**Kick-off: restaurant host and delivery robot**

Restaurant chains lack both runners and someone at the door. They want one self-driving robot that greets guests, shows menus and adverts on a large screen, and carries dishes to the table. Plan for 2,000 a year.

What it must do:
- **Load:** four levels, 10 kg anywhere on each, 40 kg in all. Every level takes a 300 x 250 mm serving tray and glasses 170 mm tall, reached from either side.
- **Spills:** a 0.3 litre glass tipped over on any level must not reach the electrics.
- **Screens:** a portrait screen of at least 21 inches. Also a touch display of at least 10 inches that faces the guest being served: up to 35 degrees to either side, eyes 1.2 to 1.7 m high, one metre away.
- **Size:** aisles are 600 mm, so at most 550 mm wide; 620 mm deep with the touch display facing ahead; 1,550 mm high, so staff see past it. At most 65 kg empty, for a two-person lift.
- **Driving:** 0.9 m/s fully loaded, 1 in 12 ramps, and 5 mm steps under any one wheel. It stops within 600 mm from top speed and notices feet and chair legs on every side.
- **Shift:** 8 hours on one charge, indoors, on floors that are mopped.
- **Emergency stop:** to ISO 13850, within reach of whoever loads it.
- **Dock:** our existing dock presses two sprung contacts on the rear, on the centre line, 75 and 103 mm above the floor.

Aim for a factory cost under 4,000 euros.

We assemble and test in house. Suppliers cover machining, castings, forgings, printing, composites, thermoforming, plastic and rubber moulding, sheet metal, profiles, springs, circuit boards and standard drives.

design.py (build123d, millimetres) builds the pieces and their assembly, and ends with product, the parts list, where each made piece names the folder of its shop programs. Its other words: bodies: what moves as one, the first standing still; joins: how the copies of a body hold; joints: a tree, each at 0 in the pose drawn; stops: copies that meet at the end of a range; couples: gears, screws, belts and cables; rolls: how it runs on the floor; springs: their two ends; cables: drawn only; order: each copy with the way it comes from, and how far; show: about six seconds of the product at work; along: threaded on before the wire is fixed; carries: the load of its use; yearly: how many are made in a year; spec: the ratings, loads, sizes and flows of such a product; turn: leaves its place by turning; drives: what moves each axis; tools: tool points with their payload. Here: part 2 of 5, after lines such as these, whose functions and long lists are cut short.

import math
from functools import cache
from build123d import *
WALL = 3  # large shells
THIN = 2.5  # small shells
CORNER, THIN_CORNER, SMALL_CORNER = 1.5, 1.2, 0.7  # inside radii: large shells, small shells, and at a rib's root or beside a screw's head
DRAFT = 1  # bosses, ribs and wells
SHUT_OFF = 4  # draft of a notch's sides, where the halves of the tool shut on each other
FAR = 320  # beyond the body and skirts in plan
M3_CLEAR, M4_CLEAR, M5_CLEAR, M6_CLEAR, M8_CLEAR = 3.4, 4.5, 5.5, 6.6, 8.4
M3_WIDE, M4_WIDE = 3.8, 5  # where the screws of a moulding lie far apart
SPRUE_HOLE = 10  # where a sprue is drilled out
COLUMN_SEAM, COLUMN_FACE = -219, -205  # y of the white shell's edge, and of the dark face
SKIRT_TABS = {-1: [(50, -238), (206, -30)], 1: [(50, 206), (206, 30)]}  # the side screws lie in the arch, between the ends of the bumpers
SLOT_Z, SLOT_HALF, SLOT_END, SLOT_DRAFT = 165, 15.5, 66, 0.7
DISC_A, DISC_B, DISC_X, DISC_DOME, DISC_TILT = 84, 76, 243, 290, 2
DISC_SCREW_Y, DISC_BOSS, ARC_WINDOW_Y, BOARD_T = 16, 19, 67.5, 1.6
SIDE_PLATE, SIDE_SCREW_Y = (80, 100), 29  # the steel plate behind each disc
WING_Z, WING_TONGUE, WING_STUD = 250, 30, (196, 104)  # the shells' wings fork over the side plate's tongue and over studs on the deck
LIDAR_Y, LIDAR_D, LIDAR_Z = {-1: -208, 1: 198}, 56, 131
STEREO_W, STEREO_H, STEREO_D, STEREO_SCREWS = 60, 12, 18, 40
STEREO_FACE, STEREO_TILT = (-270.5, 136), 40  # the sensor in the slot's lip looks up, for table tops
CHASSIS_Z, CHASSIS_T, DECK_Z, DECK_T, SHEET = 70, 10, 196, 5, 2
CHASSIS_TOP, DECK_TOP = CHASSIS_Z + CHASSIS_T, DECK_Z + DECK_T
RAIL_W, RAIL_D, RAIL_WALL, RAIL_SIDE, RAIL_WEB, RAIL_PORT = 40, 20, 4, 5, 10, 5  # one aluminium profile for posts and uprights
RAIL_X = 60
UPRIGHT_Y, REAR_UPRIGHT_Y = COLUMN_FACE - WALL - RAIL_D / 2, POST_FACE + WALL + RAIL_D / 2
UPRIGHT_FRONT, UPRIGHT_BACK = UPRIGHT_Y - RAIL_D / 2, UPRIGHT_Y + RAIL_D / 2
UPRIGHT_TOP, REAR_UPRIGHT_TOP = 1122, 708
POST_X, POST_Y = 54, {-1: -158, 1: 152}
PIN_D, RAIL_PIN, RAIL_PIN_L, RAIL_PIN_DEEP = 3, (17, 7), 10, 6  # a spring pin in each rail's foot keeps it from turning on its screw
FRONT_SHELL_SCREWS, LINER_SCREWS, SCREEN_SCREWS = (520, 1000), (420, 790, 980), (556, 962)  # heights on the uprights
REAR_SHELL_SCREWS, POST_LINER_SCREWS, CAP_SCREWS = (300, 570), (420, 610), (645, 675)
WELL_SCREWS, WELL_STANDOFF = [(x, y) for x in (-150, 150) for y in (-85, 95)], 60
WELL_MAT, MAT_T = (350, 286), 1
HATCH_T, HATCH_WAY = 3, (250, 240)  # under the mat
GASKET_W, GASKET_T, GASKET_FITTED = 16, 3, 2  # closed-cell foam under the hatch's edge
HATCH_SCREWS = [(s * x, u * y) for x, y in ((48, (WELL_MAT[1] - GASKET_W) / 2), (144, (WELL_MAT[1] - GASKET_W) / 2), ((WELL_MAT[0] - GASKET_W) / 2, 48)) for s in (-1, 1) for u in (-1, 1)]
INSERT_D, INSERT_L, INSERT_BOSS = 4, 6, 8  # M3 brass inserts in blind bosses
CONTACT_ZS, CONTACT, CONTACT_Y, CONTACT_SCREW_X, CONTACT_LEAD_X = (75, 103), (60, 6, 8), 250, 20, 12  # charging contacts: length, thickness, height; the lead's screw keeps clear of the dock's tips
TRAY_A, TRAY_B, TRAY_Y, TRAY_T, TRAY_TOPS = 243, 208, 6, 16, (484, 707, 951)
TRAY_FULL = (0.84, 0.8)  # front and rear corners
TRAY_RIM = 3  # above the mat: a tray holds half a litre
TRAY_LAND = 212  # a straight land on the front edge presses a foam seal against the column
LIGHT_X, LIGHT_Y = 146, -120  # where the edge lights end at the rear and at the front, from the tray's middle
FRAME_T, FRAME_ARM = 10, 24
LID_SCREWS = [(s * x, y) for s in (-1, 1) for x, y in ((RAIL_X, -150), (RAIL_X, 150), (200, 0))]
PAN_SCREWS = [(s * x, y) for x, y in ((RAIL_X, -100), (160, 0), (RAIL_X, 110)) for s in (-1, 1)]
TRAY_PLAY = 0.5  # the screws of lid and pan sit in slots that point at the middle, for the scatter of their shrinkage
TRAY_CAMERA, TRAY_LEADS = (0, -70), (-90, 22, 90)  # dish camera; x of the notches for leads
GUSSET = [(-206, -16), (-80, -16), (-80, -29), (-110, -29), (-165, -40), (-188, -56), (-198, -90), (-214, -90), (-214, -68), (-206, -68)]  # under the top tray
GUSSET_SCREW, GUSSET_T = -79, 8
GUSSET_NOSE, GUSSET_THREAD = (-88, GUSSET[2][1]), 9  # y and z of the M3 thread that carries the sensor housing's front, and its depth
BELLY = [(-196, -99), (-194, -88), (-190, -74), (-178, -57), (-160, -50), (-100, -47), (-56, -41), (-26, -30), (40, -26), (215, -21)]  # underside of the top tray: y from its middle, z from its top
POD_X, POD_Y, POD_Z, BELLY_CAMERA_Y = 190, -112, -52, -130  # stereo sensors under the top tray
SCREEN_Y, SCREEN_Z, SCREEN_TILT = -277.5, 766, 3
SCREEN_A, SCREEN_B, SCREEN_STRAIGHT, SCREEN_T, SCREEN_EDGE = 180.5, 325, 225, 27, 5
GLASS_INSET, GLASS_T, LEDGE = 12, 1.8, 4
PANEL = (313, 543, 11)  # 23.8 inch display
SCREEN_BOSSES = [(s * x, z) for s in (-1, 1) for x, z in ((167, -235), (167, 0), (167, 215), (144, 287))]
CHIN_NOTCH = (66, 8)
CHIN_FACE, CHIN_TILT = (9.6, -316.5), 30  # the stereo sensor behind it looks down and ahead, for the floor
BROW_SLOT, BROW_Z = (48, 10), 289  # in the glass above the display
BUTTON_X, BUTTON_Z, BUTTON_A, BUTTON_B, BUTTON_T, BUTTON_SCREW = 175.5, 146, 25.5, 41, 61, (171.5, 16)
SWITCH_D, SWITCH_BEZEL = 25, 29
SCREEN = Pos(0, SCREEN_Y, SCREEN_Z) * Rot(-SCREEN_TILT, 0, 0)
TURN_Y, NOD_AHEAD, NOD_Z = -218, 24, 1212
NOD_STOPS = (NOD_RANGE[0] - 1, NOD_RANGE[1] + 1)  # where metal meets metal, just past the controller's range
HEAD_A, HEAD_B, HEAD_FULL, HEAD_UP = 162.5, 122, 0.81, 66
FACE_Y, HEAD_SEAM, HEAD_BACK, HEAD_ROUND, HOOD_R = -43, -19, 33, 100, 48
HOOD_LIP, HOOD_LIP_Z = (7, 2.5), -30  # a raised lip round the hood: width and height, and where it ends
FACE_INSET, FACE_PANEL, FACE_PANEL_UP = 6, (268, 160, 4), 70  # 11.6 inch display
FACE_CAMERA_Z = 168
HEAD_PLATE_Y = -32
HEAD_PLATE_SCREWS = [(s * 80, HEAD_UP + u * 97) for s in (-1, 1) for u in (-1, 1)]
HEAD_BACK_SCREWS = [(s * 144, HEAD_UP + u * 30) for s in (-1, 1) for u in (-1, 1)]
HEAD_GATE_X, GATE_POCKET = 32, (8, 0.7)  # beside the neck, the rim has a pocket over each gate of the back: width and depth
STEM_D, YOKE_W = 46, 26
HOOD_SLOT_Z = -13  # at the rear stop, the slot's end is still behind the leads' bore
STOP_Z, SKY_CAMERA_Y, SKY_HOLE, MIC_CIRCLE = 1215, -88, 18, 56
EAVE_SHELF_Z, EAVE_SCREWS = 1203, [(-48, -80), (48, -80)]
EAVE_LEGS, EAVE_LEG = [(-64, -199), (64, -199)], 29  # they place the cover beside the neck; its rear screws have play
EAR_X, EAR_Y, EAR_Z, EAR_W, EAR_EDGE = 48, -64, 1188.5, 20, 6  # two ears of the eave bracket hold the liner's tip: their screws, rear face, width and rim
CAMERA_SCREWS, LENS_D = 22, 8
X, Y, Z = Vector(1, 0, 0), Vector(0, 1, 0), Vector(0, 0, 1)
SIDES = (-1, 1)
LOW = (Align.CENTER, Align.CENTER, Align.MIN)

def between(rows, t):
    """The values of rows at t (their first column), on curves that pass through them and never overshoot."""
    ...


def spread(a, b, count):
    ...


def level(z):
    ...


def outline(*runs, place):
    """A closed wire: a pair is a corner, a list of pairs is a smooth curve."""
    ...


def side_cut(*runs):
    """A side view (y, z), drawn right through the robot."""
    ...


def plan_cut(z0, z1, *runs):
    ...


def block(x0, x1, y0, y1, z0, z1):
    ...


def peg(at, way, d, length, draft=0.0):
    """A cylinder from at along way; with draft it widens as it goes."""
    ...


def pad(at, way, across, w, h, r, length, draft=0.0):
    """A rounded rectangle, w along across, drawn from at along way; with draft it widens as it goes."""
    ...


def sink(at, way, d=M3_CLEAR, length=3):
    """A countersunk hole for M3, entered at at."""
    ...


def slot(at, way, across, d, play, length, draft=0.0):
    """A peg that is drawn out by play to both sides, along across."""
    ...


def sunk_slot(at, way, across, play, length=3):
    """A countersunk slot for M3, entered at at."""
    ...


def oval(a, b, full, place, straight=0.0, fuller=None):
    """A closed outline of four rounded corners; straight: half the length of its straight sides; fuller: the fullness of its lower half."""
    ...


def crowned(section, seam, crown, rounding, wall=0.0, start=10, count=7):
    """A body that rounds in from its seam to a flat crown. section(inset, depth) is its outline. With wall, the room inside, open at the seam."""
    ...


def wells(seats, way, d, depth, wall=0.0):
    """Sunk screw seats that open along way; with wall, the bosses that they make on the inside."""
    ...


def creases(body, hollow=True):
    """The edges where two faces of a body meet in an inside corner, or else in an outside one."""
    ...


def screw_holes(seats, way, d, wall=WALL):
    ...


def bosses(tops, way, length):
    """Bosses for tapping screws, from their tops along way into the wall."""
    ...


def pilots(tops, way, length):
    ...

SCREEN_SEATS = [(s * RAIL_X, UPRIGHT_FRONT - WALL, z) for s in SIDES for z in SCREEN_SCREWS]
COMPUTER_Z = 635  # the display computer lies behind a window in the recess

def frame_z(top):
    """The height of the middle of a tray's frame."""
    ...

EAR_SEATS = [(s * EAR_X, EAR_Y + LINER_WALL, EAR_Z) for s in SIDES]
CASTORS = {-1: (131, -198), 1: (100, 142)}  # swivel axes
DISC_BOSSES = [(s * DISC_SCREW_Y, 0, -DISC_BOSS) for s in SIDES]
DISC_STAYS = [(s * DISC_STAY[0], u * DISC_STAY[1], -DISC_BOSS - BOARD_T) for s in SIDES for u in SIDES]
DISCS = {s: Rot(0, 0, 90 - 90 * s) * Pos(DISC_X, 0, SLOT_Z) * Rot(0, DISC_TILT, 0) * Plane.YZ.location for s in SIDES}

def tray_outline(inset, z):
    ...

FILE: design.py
def tray_slab(inset, z0, z1, grow=0.0):
    """The tray's outline from z0 to z1; grow: how much larger it is at z1."""
    return Solid.make_loft([tray_outline(inset, z0), tray_outline(inset - grow, z1)], ruled=True) if grow else Solid.extrude(Face(tray_outline(inset, z0)), Z * (z1 - z0))


PAN_FLOOR, PAN_TOP = THIN - TRAY_T, THIN - TRAY_T + FRAME_T
LAND_Y = COLUMN_FACE + GASKET_FITTED - TRAY_Y


def tray_land(inset, z, way, length, draft):
    """The land for the seal, drawn from z along way."""
    return pad((0, LAND_Y + 15, z), way, X, TRAY_LAND - 2 * inset, 30 - 2 * inset, max(3 - inset, CORNER), length, draft)


def light_zone(side, grow=0.0):
    return block(side * (LIGHT_X - grow), side * FAR, LIGHT_Y - grow, FAR, PAN_FLOOR, PAN_TOP + 1)


def pan_ribs():
    """Ribs that carry the lid beside the frame."""
    ribs = [pad((s * 145, y, PAN_TOP), -Z, X, 100, 1.2, 0, FRAME_T + 1, DRAFT) for s in SIDES for y in (-130, -65, 65, 130)]
    return ribs + [pad((-12, y, PAN_TOP), -Z, X, 44, 1.2, 0, FRAME_T + 1, DRAFT) for y in (-130, 95)]


TRAY_WAYS = [(s * RAIL_X, FRAME_ARM + 0.6) for s in SIDES] + [(x, 7) for x in TRAY_LEADS]  # x and width


def pan_notches():
    """For the edge lights; and for the frame's tongues, the leads and the rear pin."""
    lights = [(s * (LIGHT_X + FAR / 2), FAR + 0.6, LIGHT_Y - 0.3, 1) for s in SIDES]
    spots = lights + [(x, w, 14 - TRAY_B, -1) for x, w in TRAY_WAYS] + [(0, 7, TRAY_B - 14, 1)]
    return [pad((x, y + way * FAR, PAN_FLOOR), Z, X, w, 2 * FAR, 0, FRAME_T + 1, SHUT_OFF) for x, w, y, way in spots]


def make_tray_pan():
    room = tray_slab(THIN + 0.3, PAN_FLOOR, PAN_TOP + 1, 0.3)
    with BuildPart() as pan:
        add([tray_slab(0.4, -TRAY_T, PAN_TOP, 0.4), tray_land(0, PAN_TOP, -Z, TRAY_T + PAN_TOP, -DRAFT)])
        add([room, tray_land(THIN, PAN_FLOOR, Z, FRAME_T + 1, DRAFT)], mode=Mode.SUBTRACT)
        fillet(creases(pan.part, hollow=False).filter_by_position(Axis.Z, PAN_FLOOR + 1, PAN_TOP - 1), THIN_CORNER)
        fillet(creases(pan.part).group_by(Axis.Z, tol_digits=2)[0], THIN_CORNER)
        add(room & block(-FRAME_ARM, FRAME_ARM, 0, FAR, -TRAY_T, 0), mode=Mode.SUBTRACT)  # the frame's rear end lies against the wall
        add(pan_notches(), mode=Mode.SUBTRACT)
        add(pan_ribs())
        add([sunk_slot((x, y, -TRAY_T), Z, (x, y), TRAY_PLAY) for x, y in PAN_SCREWS] + [sink((TRAY_CAMERA[0] + s * CAMERA_SCREWS / 2, TRAY_CAMERA[1], -TRAY_T), Z) for s in SIDES], mode=Mode.SUBTRACT)
        add(peg((*TRAY_CAMERA, -TRAY_T), Z, LENS_D + 0.1, 3), mode=Mode.SUBTRACT)
    return pan.part


def make_tray_lid():
    with BuildPart() as lid:
        add([tray_slab(0, PAN_TOP, TRAY_RIM, -0.5), tray_land(0, PAN_TOP, Z, TRAY_RIM - PAN_TOP, -DRAFT)])
        add([tray_slab(4.2, -MAT_T, TRAY_RIM + 1, 2), tray_land(WALL, -MAT_T, Z, TRAY_RIM + 2, 10)], mode=Mode.SUBTRACT)
        add([sunk_slot((x, y, -MAT_T), -Z, (x, y), TRAY_PLAY) for x, y in LID_SCREWS], mode=Mode.SUBTRACT)
    return lid.part


def make_tray_light():
    """Both sides take the same piece, turned over."""
    with BuildPart() as light:
        add(Solid.make_loft([tray_outline(inset, z) for inset, z in ((0.2, PAN_FLOOR), (0, PAN_FLOOR + FRAME_T / 2), (0.2, PAN_TOP))], ruled=True))
        add(light_zone(1), mode=Mode.INTERSECT)
        add(Solid.make_loft([tray_outline(inset, z) for inset, z in ((2.75, PAN_FLOOR - 1), (3, PAN_FLOOR + FRAME_T / 2), (2.75, PAN_TOP + 1))], ruled=True), mode=Mode.SUBTRACT)
    return light.part


BELLY_SEATS = [(x, y, -TRAY_T - THIN) for x, y in PAN_SCREWS[2:]] + [(s * RAIL_X, GUSSET_NOSE[0], GUSSET_NOSE[1] - THIN) for s in SIDES]
POD_SEATS = [(s * POD_X, POD_Y + u * STEREO_SCREWS / 2, POD_Z) for s in SIDES for u in SIDES] + [(s * CAMERA_SCREWS / 2, BELLY_CAMERA_Y, POD_Z) for s in SIDES]


@cache
def belly_body(wall=0.0):
    """The housing under the top tray: the tray's outline drawn in toward the column and cut to its side view, with a pod for each sensor."""
    def section(z, narrow):
        return oval(TRAY_A - narrow - wall * 1.3, TRAY_B - 1 - narrow / 40 - wall, TRAY_FULL[1], level(z), fuller=TRAY_FULL[0])

    bowl = Solid.make_loft([section(-TRAY_T + bool(wall), 1), section(-102, 84)], ruled=True)
    run = [(sum(math.dist(a, b) for a, b in zip(BELLY[:k], BELLY[1:])), *row) for k, row in enumerate(BELLY)]
    under = []
    for s in spread(0, run[-1][0], 30):
        p, q = Vector(0, *between(run, s)), Vector(0, *between(run, s + 0.5))
        p += X.cross(q - p).normalized() * wall
        under.append((p.Y, p.Z))
    side = side_cut((-FAR, under[0][1]), under, (under[-1][0], 0), (-FAR, 0)) & block(-FAR, FAR, -FAR, FAR, BELLY[0][1] + 1 + wall, 1)
    pods = [pad((s * POD_X, POD_Y, POD_Z + wall), Z, X, 26 - 2 * wall, 70 - 2 * wall, 6 - wall, 33 - wall + bool(wall), 8) for s in SIDES]
    pods.append(pad((0, BELLY_CAMERA_Y, POD_Z + wall), Z, X, 40 - 2 * wall, 24 - 2 * wall, 6 - wall, 12, 14))
    body = (bowl & side).solid().cut(*wells(BELLY_SEATS, -Z, 8, 30, wall)).solid()
    if wall:
        body = body.fillet(THIN_CORNER, creases(body, hollow=False).filter_by(lambda edge: (edge @ 0.5).Z < -TRAY_T - 1))
        pods = [pod.fillet(SMALL_CORNER, pod.edges().group_by(Axis.Z)[0]) for pod in pods]
    return body.fuse(*pods)


def belly_notches():
    """For the gussets and the leads."""
    spots = [(s * RAIL_X, GUSSET_T + 1, GUSSET[6][1] - 1, -TRAY_B + 9) for s in SIDES] + [(x, 8, -TRAY_T - 15, -TRAY_B + 16) for x in TRAY_LEADS[::2]]
    return [pad((x, y - 20, z), Z, X, w, 40, 0, -z, SHUT_OFF) for x, w, z, y in spots]


def pod_window(side):
    return pad((side * (POD_X + STEREO_D / 2 + 0.5), POD_Y, POD_Z + THIN + STEREO_H / 2), X * side, Y, 52, 7, 3, 90, DRAFT)


def make_sensor_housing():
    with BuildPart() as housing:
        add(belly_body())
        fillet(creases(housing.part).filter_by_position(Axis.X, -RAIL_X, RAIL_X), THIN_CORNER)
        add(belly_body(THIN), mode=Mode.SUBTRACT)
        add(belly_notches() + [pod_window(s) for s in SIDES], mode=Mode.SUBTRACT)
        add(screw_holes(BELLY_SEATS, -Z, M3_WIDE, THIN) + screw_holes(POD_SEATS, -Z, M3_CLEAR, THIN) + screw_holes([(0, BELLY_CAMERA_Y, POD_Z)], -Z, LENS_D + 0.5, THIN), mode=Mode.SUBTRACT)
    return housing.part


# ======== Large screen

SCREEN_SEAM = SCREEN_T / 2
SCREEN_TOPS = [(x, SCREEN_SEAM, z) for x, z in SCREEN_BOSSES]
SCREEN_BACK_SEATS = [(x, SCREEN_SEAM + THIN, z) for x, z in SCREEN_BOSSES]
CHIN = Pos(0, *CHIN_FACE) * Rot(90 - CHIN_TILT, 0, 0) * Pos(0, STEREO_D / 2, -STEREO_H / 2)
CHIN_SEATS = [CHIN * Pos(s * STEREO_SCREWS / 2, 0, -THIN) for s in SIDES]
BUTTON_SCREWS = [(s * BUTTON_SCREW[0], BUTTON_Z + u * BUTTON_SCREW[1]) for s in SIDES for u in SIDES]
SCREEN_FEET = [(SCREEN.inverse() * Pos(p)).position for p in SCREEN_SEATS]


def screen_outline(inset, y):
    return oval(SCREEN_A - inset, SCREEN_B - inset, 0.81, lambda x, z: Vector(x, y, z), SCREEN_STRAIGHT)


@cache
def screen_rim_body(wall=0.0):
    return crowned(screen_outline, SCREEN_SEAM, LEDGE - THIN if wall else 0, SCREEN_EDGE, wall)


@cache
def screen_back_body(wall=0.0):
    """The back, with four hollow feet that stand on the uprights and a slanted bed for the stereo sensor."""
    stand = SCREEN.inverse() * block(-FAR, FAR, -FAR, UPRIGHT_FRONT - wall * WALL / THIN, 0, 1300)
    feet = [peg(p + Y * 5, -Y, 17 - 2 * wall, p.Y - SCREEN_T + 11, DRAFT) & stand for p in SCREEN_FEET]
    bed = CHIN * pad((0, 0, wall - THIN), -Z, X, STEREO_SCREWS + 14 + 2 * wall, 2 * STEREO_D, 0, 20, 3)
    return crowned(screen_outline, SCREEN_SEAM, SCREEN_T, SCREEN_EDGE, wall).fuse(*feet).cut(bed, *wells(SCREEN_BACK_SEATS, Y, 7, 16, wall))


def chin_notch(way):
    """In rim and back it widens toward their seam."""
    return pad((0, SCREEN_SEAM + way * (SCREEN_SEAM + 0.1), -SCREEN_B - CHIN_NOTCH[1] * 2), -Y * way, X, CHIN_NOTCH[0], 6 * CHIN_NOTCH[1], 0, SCREEN_SEAM + 1, SHUT_OFF)


def button_notches():
    return [pad((s * (SCREEN_A + 17), SCREEN_SEAM + 4, BUTTON_Z), -Y, X, 46, 6, 0, 5, SHUT_OFF) for s in SIDES]


def make_screen_rim():
    with BuildPart() as rim:
        add(screen_rim_body())
        add(screen_rim_body(THIN), mode=Mode.SUBTRACT)
        add(Solid.extrude(Face(screen_outline(GLASS_INSET - 0.3, GLASS_T)), Y * -3), mode=Mode.SUBTRACT)
        add([pad((0, 0, 0), Y, X, PANEL[0] + 1, PANEL[1] + 1, 1, 6), chin_notch(-1)], mode=Mode.SUBTRACT)
        add(bosses(SCREEN_TOPS, -Y, SCREEN_SEAM - LEDGE + 0.5))
        add(pilots(SCREEN_TOPS, -Y, SCREEN_SEAM - LEDGE) + screw_holes([(x, 0, z) for x, z in BUTTON_SCREWS], -Y, 3.2, LEDGE), mode=Mode.SUBTRACT)
    return rim.part


def make_screen_back(drilled=True):
    with BuildPart() as back:
        add(screen_back_body())
        add(screen_back_body(THIN), mode=Mode.SUBTRACT)
        fillet(creases(back.part).filter_by(lambda edge: edge.is_closed), THIN_CORNER)  # round the feet and the screw wells
        add(screw_holes(SCREEN_BACK_SEATS + [(x, SCREEN_T, z) for x, z in BUTTON_SCREWS], Y, 3.2, THIN) + screw_holes(SCREEN_FEET, -Y, 5) + [chin_notch(1)], mode=Mode.SUBTRACT)
        add([pad((0, SCREEN_T + 1, COMPUTER_Z - SCREEN_Z), -Y, X, 110, 80, 8, 5), *button_notches()], mode=Mode.SUBTRACT)  # for the leads
        add(screw_holes([(0, SCREEN_T, 0)], Y, SPRUE_HOLE), mode=Mode.SUBTRACT)
        if drilled:
            add([place * peg((0, 0, -1), Z, M3_CLEAR, THIN + 2) for place in CHIN_SEATS], mode=Mode.SUBTRACT)
    return back.part


def make_screen_glass():
    with BuildPart() as glass:
        extrude(Face(screen_outline(GLASS_INSET, 0)), GLASS_T, Y)
        with BuildSketch(Plane.XZ), Locations((0, BROW_Z)):
            SlotOverall(*BROW_SLOT)
        extrude(amount=-GLASS_T, mode=Mode.SUBTRACT)
    return glass.part


@cache
def button_body(wall=0.0):
    return crowned(lambda inset, y: oval(BUTTON_A - inset, BUTTON_B - inset, 0.66, lambda x, z: Vector(x, y, z)), 0, -BUTTON_T / 2, 19, wall, 4)


def button_cuts():
    """Room for the screen's edge, and half the hole for the switch."""
    floor = SCREEN_A - BUTTON_X + 0.3 - SCREEN_SEAM * math.tan(math.radians(SHUT_OFF))
    return [pad((floor - 45, -SCREEN_SEAM, 0), Y, X, 90, 180, 0, SCREEN_SEAM + 1, SHUT_OFF), peg((15, 0, 0), X, SWITCH_D + 0.2, 60)]


def make_button_shell():
    """Half of a side button's body; the four are alike."""
    tops = [(BUTTON_SCREW[0] - BUTTON_X, -SCREEN_SEAM, u * BUTTON_SCREW[1]) for u in SIDES]
    with BuildPart() as shell:
        add(button_body())
        add(button_body(THIN), mode=Mode.SUBTRACT)
        add(button_cuts(), mode=Mode.SUBTRACT)
        add(bosses(tops, -Y, BUTTON_T / 2 - SCREEN_SEAM - 1.5))
        add(pilots(tops, -Y, BUTTON_T / 2 - SCREEN_SEAM - 3), mode=Mode.SUBTRACT)
    return shell.part


# ======== Head

HEAD_PLATE_TOPS = [(x, HEAD_PLATE_Y, z) for x, z in HEAD_PLATE_SCREWS]
HEAD_TOPS = [(x, HEAD_SEAM, z) for x, z in HEAD_BACK_SCREWS]
HEAD_BACK_SEATS = [(x, HEAD_SEAM + THIN, z) for x, z in HEAD_BACK_SCREWS]


def head_outline(inset, y):
    return oval(HEAD_A - inset, HEAD_B - inset, HEAD_FULL - inset / 700, lambda x, z: Vector(x, y, HEAD_UP + z))


@cache
def head_rim_body(wall=0.0):
    return crowned(head_outline, HEAD_SEAM, FACE_Y + (LEDGE - THIN if wall else 0), 4, wall, 14)


@cache
def head_back_body(wall=0.0):
    """The dome, and the ball-shaped hood about the nod axis with its lip."""
    back = crowned(head_outline, HEAD_SEAM, HEAD_BACK, HEAD_ROUND, wall, 3, 10)
    lip = Solid.make_sphere(HOOD_R + HOOD_LIP[0] - wall, Plane.YZ.rotated((90, 0, 0))) & Pos(0, HOOD_LIP[1], 0) * back & side_cut((0, HOOD_LIP_Z + wall), (60, HOOD_LIP_Z + wall + 6), (60, 60), (0, 60))
    hood = Solid.make_sphere(HOOD_R - wall, Plane.YZ.rotated((90, 0, 0))) & block(-60, 60, HEAD_SEAM + 4, 60, -60, 60)
    return back.fuse(lip).fuse(hood).cut(*wells(HEAD_BACK_SEATS, Y, 7, 50, wall))


def neck_opening():
    """Where yoke and leads enter the hood, and where the neck cover lies under it."""
    return [pad((0, HEAD_SEAM - 1, HOOD_SLOT_Z - 40), Y, X, YOKE_W + 3, 80, 6, 80, DRAFT), pad((0, HEAD_SEAM - 1, -61), Y, X, STEM_D + 3, 40, 4, 80, DRAFT)]


def gate_pockets():
    return [pad((s * HEAD_GATE_X, HEAD_SEAM - GATE_POCKET[1], HEAD_UP - HEAD_B), Y, X, GATE_POCKET[0], 4 * THIN, 0, 1, SHUT_OFF) for s in SIDES]


def make_head_rim():
    with BuildPart() as rim:
        add(head_rim_body())
        add(head_rim_body(THIN), mode=Mode.SUBTRACT)
        add(Solid.extrude(Face(head_outline(FACE_INSET - 0.3, FACE_Y + GLASS_T)), Y * -3), mode=Mode.SUBTRACT)
        add([pad((0, FACE_Y, FACE_PANEL_UP), Y, X, FACE_PANEL[0] + 1, FACE_PANEL[1] + 1, 1, 6), peg((0, FACE_Y, FACE_CAMERA_Z), Y, LENS_D + 0.5, 6)], mode=Mode.SUBTRACT)
        add(gate_pockets(), mode=Mode.SUBTRACT)
        for tops in (HEAD_PLATE_TOPS, HEAD_TOPS):
            add(bosses(tops, -Y, tops[0][1] - FACE_Y - LEDGE + 0.5))
            add(pilots(tops, -Y, tops[0][1] - FACE_Y - LEDGE + 0.5), mode=Mode.SUBTRACT)
    return rim.part

def make_head_back():
    with BuildPart() as back:
        add(head_back_body())
        add(head_back_body(THIN), mode=Mode.SUBTRACT)
        add(neck_opening() + screw_holes(HEAD_BACK_SEATS, Y, 3.2, THIN), mode=Mode.SUBTRACT)
        fillet(creases(back.part).filter_by(lambda edge: abs((edge @ 0.5).X) > 2 * HOOD_R), THIN_CORNER)  # the roots of the screw wells
        for ball in (HOOD_R + HOOD_LIP[0] - THIN, HOOD_R):  # behind the lip, and at the hood's root
            fillet(creases(back.part).filter_by(lambda edge: abs((edge @ 0.5).length - ball) < 0.1 and edge.length > HOOD_LIP[0] + THIN), THIN_CORNER)
    return back.part


def make_face_glass():
    with BuildPart() as glass:
        extrude(Face(head_outline(FACE_INSET, FACE_Y)), GLASS_T, Y)
        add(peg((0, FACE_Y, FACE_CAMERA_Z), Y, LENS_D + 0.5, GLASS_T), mode=Mode.SUBTRACT)
    return glass.part



PITCH = {3: 0.5, 4: 0.7, 5: 0.8, 6: 1.0, 8: 1.25}
PLATE = 3  # loaded brackets
CLINCH_D, CLINCH_M4 = 4.2, 7.1  # holes for M3 and M4 clinch standoffs
WHEEL_Y, WHEEL_D, WHEEL_W, TRACK = -39, 140, 46, 310  # the smallest stock hub motor that gives 5 N m
WHEEL_Z = WHEEL_D / 2
HUB_CIRCLE, HUB_PILOT, HUB_PILOT_L = 36, 18, 4  # the motor's plug passes the pilot's hole
ARM_X, ARM_T, ARM_HUB, ARM_WALL, ARM_DRAFT = 114, 20, 31.2, 5, 2
# Each arm is a rocker from a drive wheel to a rear castor. Its spring keeps the tyre loaded where an uneven floor takes the weight off the pivot; the rocker adds the payload's share
PIVOT_Y, PIVOT_Z, PIVOT_D, BUSH_D = 50, 104, 10, 12
CLEVIS_GAP, CLEVIS_L, CLEVIS_SCREW = 34, 38, 12.5  # the 40 shoulder of the ISO 7379 screw lies in both cheeks
WASHER = (8.4, 16, 1.6)  # ISO 7089 M8
SPRING_Y, SPRING_Z, SPRING_L, SPRING_D, SPRING_WIRE, SPRING_FREE, SPRING_COILS = -100, 122, 70, 30, 2, 135, 10  # soft and far preloaded, so it presses over the whole travel; two spigots guide it
SPIGOT_D, SPIGOT_H, NOSE_Z, PAD_H = 23, 31, 94, 3
BATTERY, BATTERY_Y, BOX_FLANGE = (125, 205, 84), -15, 81  # 7S8P pack of 18650 cells
FOAM_T, FOAM_FITTED = 5, 3.5  # the pad that holds the pack down
BATTERY_Z = CHASSIS_Z + CHASSIS_T / 2
BATTERY_WAY = (0, 115, 34)  # x, y and size of the hole that the pack's leads come down by
BOX_SCREWS = [(s * 74, y) for s in SIDES for y in (-88, 68)]
CASTOR_PLATE, CASTOR_HOLES, CASTOR_H, CASTOR_D, CASTOR_TRAIL = 60, 48, 70, 50, 23
CASTOR_STEM = (8, 18)  # thread and length, on the rear castors
CASTOR_WINDOW_X, CASTOR_WINDOW = 111, (68, 56)  # the arm's sole and its castor rise into the chassis
SOLE = (40, 18, 56)  # a trough across the arm's tail: length, height and width
SOLE_T, SOLE_STOCK, SPOT_FACE = 5, 0.8, 16  # its floor under the nut, and what is cast on each face
LIDAR_SCREWS, LIDAR_FOOT, LIDAR_FOOT_X = 20, 54, 20
FOOT_Y, FOOT_SIDE_SCREWS, FOOT_TOP = (-204, -110), (228, 286), 300
FOOT_SEATS = [(s * RAIL_X, y) for y in (-122, -192) for s in SIDES]
CROSS_ZS, CROSS_H, CROSS_PITCH, COMPUTER_HOLES = (COMPUTER_Z, 400), 106, 86, (92, 62)  # one cross plate carries the display computer, one the light board
CROSS_SCREWS = tuple(z + u * CROSS_PITCH / 2 for z in CROSS_ZS for u in SIDES)
DRIVER_Y, DRIVER, DRIVER_HOLES = -52, (150, 97, 31), (138, 70)
POWER_Y, POWER_BOARD, POWER_LIFT = 50, (250, 88), 5
POWER_HOLES = [(x, s * 39) for x in (-120, -40, 40, 120) for s in SIDES]
POWER_SEATS = [(x, POWER_Y + y) for x, y in POWER_HOLES]
BRAIN_Y, BRAIN, BRAIN_HOLES, BRAIN_LIFT = 140, (150, 72, 36), (138, 50), 5
DECK_WAYS = [(0, -152, 34), (0, 196, 26), (-92, WHEEL_Y + 12, 26), (92, WHEEL_Y + 12, 26)]  # x, y and size of the holes for the harness
CASTOR_SEATS = [(s * CASTORS[-1][0] + u * CASTOR_HOLES / 2, CASTORS[-1][1] + v * CASTOR_HOLES / 2) for s in SIDES for u in SIDES for v in SIDES]
POSTS = [(s * POST_X, POST_Y[way]) for way in SIDES for s in SIDES]
UPRIGHTS = [(s * RAIL_X, UPRIGHT_Y) for s in SIDES]
DECK_RAILS = UPRIGHTS + [(0, REAR_UPRIGHT_Y)]
POST_PINS, UPRIGHT_PINS = [[(x + RAIL_PIN[0], y + RAIL_PIN[1]) for x, y in rails] for rails in (POSTS, DECK_RAILS)]
CLEVIS_SEATS = [(s * ARM_X, PIVOT_Y + u * CLEVIS_SCREW) for s in SIDES for u in SIDES]
WING_STUDS = [(s * WING_STUD[0], way * WING_STUD[1]) for way in SIDES for s in SIDES]
LIDAR_FEET = [(s * LIDAR_FOOT_X, LIDAR_Y[way] - way * LIDAR_FOOT) for way in SIDES for s in SIDES]
TAB_SEATS = [(s * x, y) for way in SIDES for x, y in SKIRT_TABS[way] for s in SIDES]
LID_SEATS = [(x, BATTERY_Y - y) for x, y in BOX_SCREWS]
BOX_SEATS = [(x, BATTERY_Y + y) for x, y in BOX_SCREWS]


def grid(size, x=0.0, y=0.0):
    return [(x + u * size[0] / 2, y + v * size[1] / 2) for u in SIDES for v in SIDES]


def both_sides(points):
    return points + [(-x, y) for x, y in points[::-1]]


def rounded(points, r):
    face = Face(outline(*points, place=level(0)))
    return face.fillet_2d(r, face.vertices())


def folded(line, t, plane, width):
    """Sheet bent along line, its middle drawn in plane; the inside radius is the thickness."""
    points = [Vector(p) for p in line]
    ways = [(q - p).normalized() for p, q in zip(points, points[1:])]
    mitres = [Z.cross(a + b) / (1 + a.dot(b)) * t / 2 for a, b in zip(ways[:1] + ways, ways + ways[-1:])]
    face = Face(Wire.make_polygon([p + m for p, m in zip(points, mitres)] + [p - m for p, m in zip(points, mitres)][::-1]))
    for p, m, a, b in zip(points[1:], mitres[1:], ways, ways[1:]):
        for side in SIDES:
            corner = min(face.vertices(), key=lambda v: (Vector(v) - p - m * side).length)
            face = face.fillet_2d(t if side * a.cross(b).Z > 0 else 2 * t, [corner])
    return Solid.extrude(plane.offset(-width / 2) * face, plane.z_dir * width)


def holes(points, d, z0, z1):
    return [peg((x, y, z0), Z, d, z1 - z0) for x, y in points]


def blind(at, way, d, depth):
    """A drilled hole, with the drill's point beyond it."""
    plane = Plane(Vector(at), z_dir=Vector(way))
    return Solid.make_cylinder(d / 2, depth, plane).fuse(Solid.make_cone(d / 2, 0, 0.3 * d, plane.offset(depth)))


def tapped(at, way, d, depth):
    """A blind thread, with the drilled hole beyond it."""
    return peg(at, way, d, depth).fuse(blind(at, way, d - PITCH[d], depth + 2 * PITCH[d]))


def make_chassis():
    ear_x, ear_y = [v + 8 for v in SKIRT_TABS[1][1]]
    edge = [(150, -244), (178, -218), (178, -150), (196, -126), (196, -ear_y), (ear_x, -ear_y), (ear_x, ear_y), (196, ear_y), (196, 70), (168, 164), (138, 192), (70, 212)]
    window = [(95, -84), (128, -84), (128, -114), (184, -114), (184, 38), (128, 38), (128, 6), (95, 6), (95, WHEEL_Y + 16), (82, WHEEL_Y + 12), (82, WHEEL_Y - 12), (95, WHEEL_Y - 16)]
    with BuildPart() as chassis:
        with BuildSketch(Plane.XY.offset(CHASSIS_Z)):
            add(rounded(both_sides(edge), 6))
            add([rounded([(s * x, y) for x, y in window], 4) for s in SIDES], mode=Mode.SUBTRACT)  # for wheels, arms and the motors' leads
            with Locations([(s * CASTOR_WINDOW_X, CASTORS[1][1]) for s in SIDES]):
                RectangleRounded(*CASTOR_WINDOW, 4, mode=Mode.SUBTRACT)
            with Locations((0, BATTERY_Y)):
                RectangleRounded(BATTERY[0] + 1, BATTERY[1] + 1, 4, mode=Mode.SUBTRACT)
            with Locations(BATTERY_WAY[:2]):
                Circle(BATTERY_WAY[2] / 2, mode=Mode.SUBTRACT)
        extrude(amount=CHASSIS_T)
        for points, d in ((POSTS, M6_CLEAR), (POST_PINS, PIN_D + 0.1), (CASTOR_SEATS, 6), (CLEVIS_SEATS, 5), (LIDAR_FEET + TAB_SEATS + BOX_SEATS + LID_SEATS, 4)):
            add(holes(points, d, CHASSIS_Z, CHASSIS_TOP), mode=Mode.SUBTRACT)
    return chassis.part


SIDE_PLATES = {s: DISCS[s] * Pos(0, 0, -DISC_BOSS - BOARD_T - PLATE) for s in SIDES}
DISC_SCREWS, SIDE_SCREWS = [p[:2] for p in DISC_BOSSES + DISC_STAYS], [(s * SIDE_SCREW_Y, 0) for s in SIDES]


def make_side_plate():
    """It backs a side disc, and its tongue holds the tips of both body shells."""
    a, b = SIDE_PLATE[0] / 2, SIDE_PLATE[1] / 2
    with BuildPart() as plate:
        extrude(rounded(both_sides([(a, -b), (a, b), (WING_TONGUE / 2 + 10, b), (WING_TONGUE / 2, b + 20), (WING_TONGUE / 2, WING_Z - SLOT_Z + 6)]), 4), PLATE, Z)
        add(holes(DISC_SCREWS, M3_CLEAR, 0, PLATE) + holes(SIDE_SCREWS, 4, 0, PLATE), mode=Mode.SUBTRACT)
    return plate.part


def make_deck():
    """It spans the lidar slot on four posts; a tab bent down at each side carries a side plate."""
    low = (SIDE_PLATES[1] * Pos(0, -14, -DECK_T / 2)).position
    high = low.X + (DECK_Z + DECK_T / 2 - low.Z) * math.tan(math.radians(DISC_TILT))
    edge = [(100, -240), (165, -178), (205, -116), (high - 8, -44), (high - 8, 44), (205, 104), (160, 172), (40, 245)]
    with BuildPart() as deck:
        with BuildSketch(Plane.XY.offset(DECK_Z)):
            add(rounded(both_sides(edge), 15))
        extrude(amount=DECK_T)
        add(folded([(-low.X, low.Z), (-high, DECK_Z + DECK_T / 2), (high, DECK_Z + DECK_T / 2), (low.X, low.Z)], DECK_T, Plane.XZ, 2 * SIDE_SCREW_Y + 18))
        add([SIDE_PLATES[s] * hole for s in SIDES for hole in holes(SIDE_SCREWS, M4_CLEAR, -DECK_T - 1, 1) + holes(DISC_SCREWS[:2], 7, -DECK_T - 1, 1)], mode=Mode.SUBTRACT)
        for points, d in ((POSTS + DECK_RAILS, M6_CLEAR), (UPRIGHT_PINS, PIN_D + 0.1), ([(s * ARM_X, SPRING_Y) for s in SIDES] + FOOT_SEATS, 5), (WELL_SCREWS, M4_CLEAR),
                          (grid(DRIVER_HOLES, 0, DRIVER_Y) + WING_STUDS, 4), (grid(BRAIN_HOLES, 0, BRAIN_Y), CLINCH_M4), (POWER_SEATS, CLINCH_D), *[([(x, y)], d) for x, y, d in DECK_WAYS]):
            add(holes(points, d, DECK_Z, DECK_TOP), mode=Mode.SUBTRACT)
    return deck.part


def rail_section():
    void = (RAIL_W - RAIL_WEB) / 2 - RAIL_SIDE
    with BuildSketch() as section:
        RectangleRounded(RAIL_W, RAIL_D, 1)
        with GridLocations(RAIL_WEB + void, 0, 2, 1):
            RectangleRounded(void, RAIL_D - 2 * RAIL_WALL, 1.5, mode=Mode.SUBTRACT)
        Circle(RAIL_PORT / 2, mode=Mode.SUBTRACT)
    return section.sketch


RAIL_THREAD = 17
RAILS = {  # foot, top, ends that are tapped M6, cross holes through the web (height, size), M5 holes in both side walls
    "post": (CHASSIS_TOP, DECK_Z, 2, [(SLOT_Z, 4)], ()),
    "upright": (DECK_TOP, UPRIGHT_TOP, 2, [(z, 4) for z in FRONT_SHELL_SCREWS + LINER_SCREWS + SCREEN_SCREWS + CROSS_SCREWS] + [(frame_z(top), M5_CLEAR) for top in TRAY_TOPS] + [(TRAY_TOPS[2] + GUSSET_SCREW, M5_CLEAR)], FOOT_SIDE_SCREWS),
    "rear upright": (DECK_TOP, REAR_UPRIGHT_TOP, 1, [(z, 4) for z in REAR_SHELL_SCREWS + POST_LINER_SCREWS + CAP_SCREWS] + [(frame_z(top), 6.2) for top in TRAY_TOPS[:2]], ())}


def make_rail(foot, top, ends, cross, side):
    with BuildPart() as rail:
        extrude(rail_section(), top - foot)
        add([peg((0, 0, 0), Z, 6, RAIL_THREAD), peg((0, 0, top - foot), -Z, 6, RAIL_THREAD)][:ends] + [blind((*RAIL_PIN, 0), Z, PIN_D, RAIL_PIN_DEEP)], mode=Mode.SUBTRACT)
        add([peg((0, -RAIL_D / 2, z - foot), Y, d, RAIL_D) for z, d in cross] + [peg((s * RAIL_W / 2, 0, z - foot), -X * s, 5, RAIL_SIDE + 1) for z in side for s in SIDES], mode=Mode.SUBTRACT)
    return rail.part


def make_post():
    return make_rail(*RAILS["post"])


def make_upright():
    return make_rail(*RAILS["upright"])


def make_rear_upright():
    return make_rail(*RAILS["rear upright"])


FOOT_X = RAIL_X + RAIL_W / 2


def make_column_foot():
    """A channel whose cheeks brace the uprights against the deck."""
    x, z, knee = FOOT_X + PLATE / 2, DECK_TOP + PLATE / 2, DECK_TOP + 4 * PLATE
    with BuildPart() as foot:
        add(folded([(-x, FOOT_TOP + 1), (-x, z), (x, z), (x, FOOT_TOP + 1)], PLATE, Plane.XZ.offset(170), 140))
        add(side_cut((FOOT_Y[0], DECK_Z), (FOOT_Y[1], DECK_Z), (FOOT_Y[1], knee + 14), (UPRIGHT_BACK + 6, FOOT_TOP), (UPRIGHT_FRONT, FOOT_TOP), (UPRIGHT_FRONT, knee + 4), (FOOT_Y[0], knee + 4)), mode=Mode.INTERSECT)
        add(holes(POSTS[:2], M6_CLEAR, DECK_Z, knee) + holes(FOOT_SEATS, M5_CLEAR, DECK_Z, knee) + holes([DECK_WAYS[0][:2]], DECK_WAYS[0][2], DECK_Z, knee), mode=Mode.SUBTRACT)
        add([peg((-FAR, UPRIGHT_Y, z), X, M5_CLEAR, 2 * FAR) for z in FOOT_SIDE_SCREWS], mode=Mode.SUBTRACT)
    return foot.part


def make_cross_plate():
    with BuildPart() as plate:
        with BuildSketch():
            RectangleRounded(2 * FOOT_X - 16, CROSS_H, 5)
            RectangleRounded(56, 40, 6, mode=Mode.SUBTRACT)
            with GridLocations(2 * RAIL_X, CROSS_PITCH, 2, 2):
                Circle(M4_CLEAR / 2, mode=Mode.SUBTRACT)
            with Locations(grid(COMPUTER_HOLES)):
                Circle(CLINCH_D / 2, mode=Mode.SUBTRACT)
        extrude(amount=SHEET)
    return plate.part


def make_battery_box():
    """One hangs under the chassis, and one turned over is the lid."""
    x, deep, rim = (BATTERY[0] + SHEET) / 2 + 0.5, -(BATTERY[2] + FOAM_FITTED + SHEET) / 2, -(CHASSIS_T + SHEET) / 2
    with BuildPart() as box:
        add(folded([(-BOX_FLANGE, rim), (-x, rim), (-x, deep), (x, deep), (x, rim), (BOX_FLANGE, rim)], SHEET, Plane.XZ, BATTERY[1]))
        add(holes(BOX_SCREWS, M4_CLEAR, rim - SHEET, 0), mode=Mode.SUBTRACT)
    return box.part


FRONT_STEREO = Pos(0, *STEREO_FACE) * Rot(-STEREO_TILT, 0, 0) * Pos(0, STEREO_D / 2, -STEREO_H / 2)


def make_lidar_bracket(nose, more):
    """Drawn for the front, about the lidar's axis; nose: how its shelf runs out, in y and z."""
    riser = LIDAR_FOOT - 14
    with BuildPart() as bracket:
        add(folded([(LIDAR_FOOT + 8, CHASSIS_TOP + SHEET / 2), (riser, CHASSIS_TOP + SHEET / 2), (riser, LIDAR_Z - SHEET / 2), *nose], SHEET, Plane.YZ, LIDAR_D + 4))
        add(holes([(s * LIDAR_FOOT_X, LIDAR_FOOT) for s in SIDES], M4_CLEAR, CHASSIS_Z, LIDAR_Z) + holes(grid((2 * LIDAR_SCREWS, 2 * LIDAR_SCREWS))[::3], M3_CLEAR, LIDAR_Z - 5, LIDAR_Z) + more, mode=Mode.SUBTRACT)
    return bracket.part


def make_front_lidar_bracket():
    """Its shelf ends in a cradle for the stereo sensor."""
    sensor = Pos(0, -LIDAR_Y[-1], 0) * FRONT_STEREO
    heel, toe = [(sensor * Pos(0, y, -SHEET / 2)).position for y in (STEREO_D, -7)]
    knee = heel.Y + (LIDAR_Z - SHEET / 2 - heel.Z) * math.tan(math.radians(STEREO_TILT))
    return make_lidar_bracket([(knee, LIDAR_Z - SHEET / 2), (heel.Y, heel.Z), (toe.Y, toe.Z)], [sensor * hole for hole in holes([(s * STEREO_SCREWS / 2, 0) for s in SIDES], M3_CLEAR, -SHEET - 1, 1)])


def make_rear_lidar_bracket():
    return make_lidar_bracket([(-LIDAR_D / 2, LIDAR_Z - SHEET / 2)], [])


def make_contact():
    with BuildPart() as contact:
        Box(*CONTACT, align=(Align.CENTER, Align.MIN, Align.CENTER))
        add([peg((x, 0, 0), Y, 3, CONTACT[1]) for x in (-CONTACT_SCREW_X, CONTACT_LEAD_X, CONTACT_SCREW_X)], mode=Mode.SUBTRACT)
    return contact.part


# ---- Suspension. The arm's own frame has the pivot as z, x forward and y up
HUB_AT = (PIVOT_Y - WHEEL_Y, WHEEL_Z - PIVOT_Z)
HUB_SCREWS = [(HUB_AT[0] + x, HUB_AT[1] + y) for x, y in grid((HUB_CIRCLE / math.sqrt(2),) * 2)]
SEAT_AT = (PIVOT_Y - SPRING_Y, SPRING_Z - PIVOT_Z)
SOLE_AT = (PIVOT_Y - CASTORS[1][1], CASTOR_H - PIVOT_Z)
SOLE_SEATS = [(SOLE_AT[0], SOLE_AT[1] + SOLE_T, s * (ARM_X - CASTORS[1][0])) for s in SIDES]  # the castor takes the inner one
ARM_EYE, ARM_CREST = 13, 23  # below and above the pivot, where the arm bends most
ARM_EDGE = [(SOLE_AT[0] + 19, -ARM_EYE), (SOLE_AT[0] + 19, SOLE_AT[1] + 1.5), (SOLE_AT[0] - 18, SOLE_AT[1] + 1.5), (SOLE_AT[0] - 18, SOLE_AT[1] + 15), (SOLE_AT[0] + 22, 10), (-12, ARM_CREST), (HUB_AT[0], ARM_CREST),
            (SEAT_AT[0] - 22, SEAT_AT[1]), (SEAT_AT[0] + 22, SEAT_AT[1]), (SEAT_AT[0] + 22, NOSE_Z - PIVOT_Z), (HUB_AT[0] + 36, NOSE_Z - PIVOT_Z), (HUB_AT[0] + 20, HUB_AT[1] - 22), (HUB_AT[0] - 20, HUB_AT[1] - 22), (HUB_AT[0] - 42, -ARM_EYE)]


def drafted(face, half, draft=ARM_DRAFT):
    """A feature of the die casting: it narrows from the parting to both sides."""
    return [Solid.extrude_taper(face, Z * half, draft), Solid.extrude_taper(face, Z * half, draft).mirror(Plane.XY)]


def ring_boss(at, d, half):
    return [peg((*at, 0), Z * s, d, half, -ARM_DRAFT) for s in SIDES]


def is_corner(face, vertex):
    a, b = [edge.tangent_at(Vector(vertex)) for edge in face.edges() if vertex in edge.vertices()]
    return a.cross(b).length > 0.05


def arm_pocket(edge):
    """The hollow between the arm's flanges, round the lands of pivot and hub."""
    lands = [(0, 0, 2 * ARM_EYE - 5), (*HUB_AT, HUB_PILOT + 8), *[(x, y, 14.5) for x, y in HUB_SCREWS]]
    solid = [Pos(SOLE_AT) * Face.make_rect(SOLE[0] + 2, FAR), *[Face(Wire.make_circle(d / 2, Plane((x, y, 0)))) for x, y, d in lands]]
    pocket = Face(edge.outer_wire().offset_2d(-ARM_WALL - 0.4)).cut(*solid).faces().sort_by(SortBy.AREA)[-1]
    return pocket.fillet_2d(1.5, [v for v in pocket.vertices() if any(land.distance_to(v) < 1e-3 for land in solid) and is_corner(pocket, v)])


def make_swing_arm(machined=True):
    """An I-section from the castor's sole over pivot and hub to the spring; the same piece serves both sides."""
    edge = rounded(ARM_EDGE[::-1], 7)
    floor = Solid.extrude_taper(Pos(0, 0, ARM_WALL / 2) * arm_pocket(edge), Z * ARM_T, -3)
    blade = rounded([(SEAT_AT[0] + x, SEAT_AT[1] + y) for x, y in ((-SPIGOT_D / 2, -3), (SPIGOT_D / 2, -3), (SPIGOT_D / 2, SPIGOT_H), (-SPIGOT_D / 2, SPIGOT_H))], 3)
    sole = Pos(SOLE_AT) * rounded(both_sides([(SOLE[0] / 2, -SOLE_STOCK), (SOLE[0] / 2, SOLE[1])]), 1.5)
    trough = Pos(SOLE_AT) * rounded(both_sides([(SOLE[0] / 2 - ARM_WALL, SOLE_T + SOLE_STOCK), (SOLE[0] / 2 - ARM_WALL, SOLE[2])]), 3)
    with BuildPart() as arm:
        add(drafted(edge, ARM_T / 2))
        add([floor, floor.mirror(Plane.XY)] + [peg((HUB_AT[0], HUB_AT[1] - 15.5, s * ARM_WALL / 2), Z * s, 5, ARM_T, 3) for s in SIDES], mode=Mode.SUBTRACT)
        add(ring_boss((0, 0), 2 * ARM_EYE - 3, ARM_HUB / 2) + drafted(blade, 2.5) + drafted(sole, SOLE[2] / 2, DRAFT))
        hollow = Solid.extrude_taper(Pos(0, 0, ARM_WALL / 2) * trough, Z * SOLE[2] / 2, -1.5)
        add([hollow, hollow.mirror(Plane.XY)], mode=Mode.SUBTRACT)
        for points, d, half in (([(0, 0)], BUSH_D, ARM_HUB / 2), ([HUB_AT], HUB_PILOT, ARM_T / 2), (HUB_SCREWS, M6_CLEAR, ARM_T / 2)):
            if machined:
                add(holes(points, d, -half, half), mode=Mode.SUBTRACT)
            else:  # cored
                add([peg((*p, 0), Z * s, d - 1.6, half, 2) for p in points for s in SIDES], mode=Mode.SUBTRACT)
        if machined:
            add(pad((*SOLE_AT, 0), -Y, X, SOLE[0] + 2, SOLE[2] + 2, 0, 2), mode=Mode.SUBTRACT)
            add([peg(p, Y, SPOT_FACE, 2) for p in SOLE_SEATS] + screw_holes(SOLE_SEATS, Y, M8_CLEAR, SOLE_T), mode=Mode.SUBTRACT)
    return arm.part


def make_clevis():
    x, z = (CLEVIS_GAP + PLATE) / 2, CHASSIS_TOP - PIVOT_Z + PLATE / 2
    with BuildPart() as clevis:
        add(folded([(-x, 12), (-x, z), (x, z), (x, 12)], PLATE, Plane.XZ, CLEVIS_L))
        add(side_cut((-CLEVIS_L / 2, z - PLATE), (CLEVIS_L / 2, z - PLATE), (CLEVIS_L / 2, -4), (11, 11), (-11, 11), (-CLEVIS_L / 2, -4)), mode=Mode.INTERSECT)
        add([peg((-30, 0, 0), X, PIVOT_D, 60)] + holes([(0, u * CLEVIS_SCREW) for u in SIDES], M5_CLEAR, z - PLATE, 0), mode=Mode.SUBTRACT)
    return clevis.part


SEAT_FLANGE, SEAT_BORE, SEAT_FLOOR = DECK_Z - SPRING_Z - SPRING_L, 11.5, 15
SEAT_H = 31


def make_spring_seat():
    with BuildPart() as seat:
        Cylinder(SPRING_D / 2 + 1, SEAT_FLANGE, align=LOW)
        Cylinder(SPIGOT_D / 2, SEAT_H, align=LOW)
        chamfer(seat.edges().group_by(Axis.Z)[-1], 1)
        add([peg((0, 0, 0), Z, M5_CLEAR, SEAT_H), peg((0, 0, SEAT_FLOOR), Z, SEAT_BORE, SEAT_H)], mode=Mode.SUBTRACT)
    return seat.part


def make_spring():
    with BuildPart() as spring:
        Cylinder(SPRING_D / 2, SPRING_L, align=LOW)
        Hole(SPRING_D / 2 - SPRING_WIRE)
    return spring.part


# ---- Inside the trays
TONGUE_Y, FRAME_END, CROSS_BEAM, TRAY_THREAD = UPRIGHT_BACK - TRAY_Y, 205, 212, 12
FRAME_ENDS = [(-RAIL_X, TONGUE_Y, Y), (RAIL_X, TONGUE_Y, Y), (0, FRAME_END, -Y)]


def make_tray_frame(drilled=True):
    """Two arms and a cross beam. The tongues are screwed to the uprights; a pin from the rear upright carries the other end."""
    inner, outer, half = RAIL_X - FRAME_ARM / 2, RAIL_X + FRAME_ARM / 2, FRAME_ARM / 2
    with BuildPart() as frame:
        with BuildSketch(Plane.XY.offset(PAN_FLOOR)):
            add(rounded(both_sides([(inner, -half), (inner, TONGUE_Y), (outer, TONGUE_Y), (outer, -half), (CROSS_BEAM, -half + 4), (CROSS_BEAM, half - 4), (outer, half), (outer, FRAME_END - 12), (half, FRAME_END)]), 4))
            add(rounded(both_sides([(inner, half), (inner, FRAME_END - 2 * half - 4)]), 6), mode=Mode.SUBTRACT)
        extrude(amount=FRAME_T)
        add(holes(LID_SCREWS + PAN_SCREWS, 3, PAN_FLOOR, PAN_TOP), mode=Mode.SUBTRACT)
        if drilled:
            add([tapped((x, y, PAN_FLOOR + FRAME_T / 2), way, 5, TRAY_THREAD) for x, y, way in FRAME_ENDS], mode=Mode.SUBTRACT)
    return frame.part


def make_tray_gusset(drilled=True):
    with BuildPart() as gusset:
        extrude(Plane.YZ * rounded(GUSSET, 2), GUSSET_T / 2, both=True)
        if drilled:
            add([tapped((0, TONGUE_Y, GUSSET_SCREW), Y, 5, TRAY_THREAD), tapped((0, *GUSSET_NOSE), Z, 3, GUSSET_THREAD), peg((0, PAN_SCREWS[0][1], 0), -Z, M3_CLEAR, 40)], mode=Mode.SUBTRACT)
    return gusset.part


def make_tray_mat():
    with BuildPart() as mat:
        add(tray_slab(4.8, -MAT_T, 0))
    return mat.part


def make_tray_seal():
    """It closes round the tongues and leads between tray and column. Drawn free, about the frame's middle: the tray's screws squeeze it by a third."""
    with BuildPart() as seal:
        with BuildSketch():
            with Locations((0, -FRAME_T / 2 - GASKET_T)):
                RectangleRounded(TRAY_LAND - 4, TRAY_T + TRAY_RIM, 2, align=(Align.CENTER, Align.MIN))
            for x, w in TRAY_WAYS:
                with Locations((x, 0)):
                    Rectangle(w, FRAME_T, mode=Mode.SUBTRACT)
        extrude(amount=GASKET_T)
    return seal.part


def make_well_hatch():
    """It carries the bottom level's load and seals the bay of fuse, driver and computer. A notch at each side takes a blade to lift it."""
    with BuildPart() as hatch:
        with BuildSketch():
            RectangleRounded(*WELL_MAT, 20)
            with GridLocations(WELL_MAT[0], 0, 2, 1):
                RectangleRounded(8, 16, 2, mode=Mode.SUBTRACT)
        extrude(amount=HATCH_T)
        add([sink((x, y, HATCH_T), -Z, M3_WIDE) for x, y in HATCH_SCREWS], mode=Mode.SUBTRACT)
    return hatch.part


def make_hatch_gasket():
    """Drawn free: the hatch squeezes it by a third."""
    with BuildPart() as gasket:
        with BuildSketch():
            RectangleRounded(*WELL_MAT, 20)
            RectangleRounded(WELL_MAT[0] - 2 * GASKET_W, WELL_MAT[1] - 2 * GASKET_W, 20 - GASKET_W, mode=Mode.SUBTRACT)
            with Locations(HATCH_SCREWS):
                Circle(INSERT_BOSS / 2 + 0.5, mode=Mode.SUBTRACT)
        extrude(amount=GASKET_T)
    return gasket.part


def make_well_mat():
    with BuildPart() as mat:
        extrude(Face.make_rect(*WELL_MAT), MAT_T)
        fillet(mat.edges().filter_by(Axis.Z), 20)
    return mat.part


# ---- Neck. Heights are the robot's; x and y are taken from the turn axis
SHELF_Z = UPRIGHT_TOP + PLATE
BEARING = (20, 32, 7)  # 6804
SPACER_H, HOUSING_D, HOUSING_LIP, HOUSING_EAR, HOUSING_THREAD = 6, 39, 2, 25, 12
HOUSING_BORE = 2 * BEARING[2] + SPACER_H
DOWELS, DOWEL_L = [(s * 19, 9.5) for s in SIDES], 8  # with the motor's boss they fix the gears' centre distance
DOWEL_SLOT = (3.1, 1)  # in the bracket one has a reamed hole, the other a slot that points at it: width and play
SPACER_D = BEARING[1] - 0.2
SLEEVE_D = BEARING[0] - 0.03  # f7: it slides into the bearings by hand
RING_D = 28.5  # clear of the bearings' inner rings
SLEEVE_BORE, SLEEVE_FOOT, SLEEVE_FLAT, SHOULDER_D, FLANGE_D, FLANGE_Z, FLANGE_T = 11.2, 1099, 8.5, 23.5, 38, 1153, 7
NECK_LINER = (10, 11, 68)  # keeps the head's leads off the metal
MODULE, WHEEL_TEETH, PINION_TEETH, GEAR_Z, GEAR_T, BACKLASH = 1, 50, 26, 1110, 8, 0.25
PINION_Y = MODULE * (WHEEL_TEETH + PINION_TEETH) / 2
CLIP_T, GROOVE_D, GROOVE_W = 1.2, 19, 1.3  # DIN 471, 20 x 1.2
HUB_CLIP_T, HUB_GROOVE_D, HUB_GROOVE_W = 1, 11.5, 1.1  # DIN 471, 12 x 1
SHIM = (12, 18, 0.5)  # DIN 988
LUG_R, LUG_ANGLE, STOP_ANGLE = (20, 23.2), 19, 62  # the lug meets the bracket 3 degrees past the range
CLUTCH = (12, 13.5, 8)  # tolerance ring: hub, bore, width. It slips before a hand can strip a worm
READER_X, READER_SCREWS, READER_Z = -33, 12, 1105
MOTOR_HOLES, MOTOR_SHAFT, MOTOR_FLAT, MOTOR_OUT, MOTOR_BOSS = grid((33, 18), -8.5), 6, 5.5, 14, 10  # worm gear motor 46 x 32
COVER_FOOT, COVER_TOP, SOCKET_R = FLANGE_Z - THIN, NOD_Z - 0.6, HOOD_R + 0.8
COVER_CORNER = 1  # clear of the sleeve's flange
COWL_W, COWL_T = (35, 36.5), 2  # the neck cover's tongue behind the hood, at its root and its top
YOKE_Z, YOKE_FOOT, YOKE_EYE = FLANGE_Z + FLANGE_T, 5, 9
FINGER_L, FINGER_T = 32, 6  # the yoke's stop finger, from the nod axis to the centre of its round tip
FINGER_WINDOW = (YOKE_W + 4, FINGER_T + 2 * FINGER_L * math.sin(math.radians(NOD_STOPS[1] - NOD_STOPS[0]) / 2))  # it swings in the head plate
YOKE_SCREWS = [(s * x, y) for s in SIDES for x, y in ((8.5, -2), (9.5, 10))]
NOD_PIN, NOD_PIN_DEEP, CHEEK_X, CHEEK_MID, CHEEK_SCREW = (8, 22), 11, 15.7, 8.5, (56, 16)
HUB_BUSH, NOD_SPACER = (12, 14, 5, 18), 5  # bore, outside, length and flange of the bush on the motor's side
NOD_NOSE, NOD_JOURNAL = 6.5, 5
NOSE_BUSH, NOSE_PLAY = (8, 10, 6), 0.06  # bore, outside and length: the hub's nose turns in it when the ring slips
RAMP = [(-160, UPRIGHT_TOP + PLATE / 2), (-105, EAVE_SHELF_Z - PLATE / 2)]
RAMP_ANGLE = math.degrees(math.atan2(RAMP[1][1] - RAMP[0][1], RAMP[1][0] - RAMP[0][0]))
ON_RAMP = Pos(0, *RAMP[0]) * Rot(RAMP_ANGLE, 0, 0) * Pos(0, 56, -PLATE / 2)  # the neck board's middle, on the underside of the ramp
NECK_BOARD, NECK_HOLES, NECK_LIFT = (84, 50), (76, 42), 7
EAVE_WAY = (-42, -186, 26)  # for the leads of camera and microphones
SKY_SCREWS = [(s * 9, SKY_CAMERA_Y) for s in SIDES]
DOWEL_SEATS = [(x, TURN_Y + y) for x, y in DOWELS]
TURN_MOTOR = Pos(0, TURN_Y + PINION_Y, SHELF_Z) * Rot(0, 180, 0)


def sector(angle):
    """Ahead of the turn axis, so many degrees to each side."""
    x, y = 60 * math.sin(math.radians(angle)), -60 * math.cos(math.radians(angle))
    return Face(outline((0, 0), (-x, y), (x, y), place=level(0)))

def make_eave_bracket(drilled=True):
    """Ties the uprights' tops together, carries the neck, and climbs into the eave for camera and cover. Its ears back the liner under the stop button."""
    side, ear = EAR_X + EAR_W / 2, EAR_Y - PLATE / 2
    edge = [(30, TURN_Y - 20), (72, UPRIGHT_FRONT), (72, -172), (side, -166), (side, -60)]
    with BuildPart() as bracket:
        add(folded([(-250, RAMP[0][1]), *RAMP, (ear, RAMP[1][1]), (ear, EAR_Z - EAR_EDGE)], PLATE, Plane.YZ, 160))
        add(plan_cut(1100, 1250, *both_sides(edge)), mode=Mode.INTERSECT)
        add(pad((0, EAR_Y, EAVE_SHELF_Z), -Z, X, 2 * EAR_X - EAR_W, 6 * PLATE, 2, EAVE_SHELF_Z - EAR_Z + EAR_W), mode=Mode.SUBTRACT)  # the leads pass between the ears
        if drilled:
            add([peg((x, EAR_Y, z), -Y, 4, PLATE) for x, _, z in EAR_SEATS], mode=Mode.SUBTRACT)
        add(Pos(0, TURN_Y, 1100) * Solid.extrude(sector(STOP_ANGLE), Z * 30).cut(peg((0, 0, -1), Z, 2 * LUG_R[0] - 2, 40)), mode=Mode.SUBTRACT)  # the stop lug swings here
        for points, d in ((UPRIGHTS, M6_CLEAR), ([(0, TURN_Y)], RING_D), ([(s * HOUSING_EAR, TURN_Y) for s in SIDES], M4_CLEAR), ([(0, TURN_Y + PINION_Y)], MOTOR_BOSS), ([(-x, TURN_Y + PINION_Y + y) for x, y in MOTOR_HOLES], M3_CLEAR),
                          ([(READER_X, TURN_Y + s * READER_SCREWS / 2) for s in SIDES], CLINCH_D), ([EAVE_WAY[:2]], EAVE_WAY[2]), (DOWEL_SEATS[:1], PIN_D), (EAVE_LEGS, 3.2)):
            add(holes(points, d, UPRIGHT_TOP, SHELF_Z), mode=Mode.SUBTRACT)
        add(slot((*DOWEL_SEATS[1], UPRIGHT_TOP), Z, X, *DOWEL_SLOT, PLATE), mode=Mode.SUBTRACT)
        add(holes(EAVE_SCREWS, 4, EAVE_SHELF_Z - PLATE, EAVE_SHELF_Z) + holes(SKY_SCREWS, M3_CLEAR, EAVE_SHELF_Z - PLATE, EAVE_SHELF_Z) + [ON_RAMP * hole for hole in holes(grid(NECK_HOLES), CLINCH_D, 0, PLATE)], mode=Mode.SUBTRACT)
    return bracket.part


HOUSING_EDGE = both_sides([(11, -HOUSING_D / 2), (HOUSING_EAR + 6, -6), (HOUSING_EAR + 6, 6), (11, HOUSING_D / 2)])


def make_neck_housing():
    with BuildPart() as housing:
        extrude(rounded(HOUSING_EDGE, 6), HOUSING_BORE + HOUSING_LIP, Z)
        add([peg((0, 0, 0), Z, BEARING[1], HOUSING_BORE), peg((0, 0, 0), Z, RING_D, 30), peg((0, 0, 0), Z, BEARING[1] + 1, 0.5, -45)], mode=Mode.SUBTRACT)
        add([tapped((s * HOUSING_EAR, 0, 0), Z, 4, HOUSING_THREAD) for s in SIDES] + [blind((x, y, 0), Z, PIN_D, DOWEL_L) for x, y in DOWELS], mode=Mode.SUBTRACT)
    return housing.part


def make_bearing_spacer():
    with BuildPart() as spacer:
        Cylinder(SPACER_D / 2, SPACER_H, align=LOW)
        Hole(RING_D / 2)
    return spacer.part


SLEEVE_STEPS = [(SLEEVE_D / 2 - 0.5, SLEEVE_FOOT), (SLEEVE_D / 2, SLEEVE_FOOT + 0.5), (SLEEVE_D / 2, SHELF_Z + HOUSING_BORE), (SHOULDER_D / 2, SHELF_Z + HOUSING_BORE), (SHOULDER_D / 2, FLANGE_Z), (FLANGE_D / 2, FLANGE_Z), (FLANGE_D / 2, YOKE_Z)]
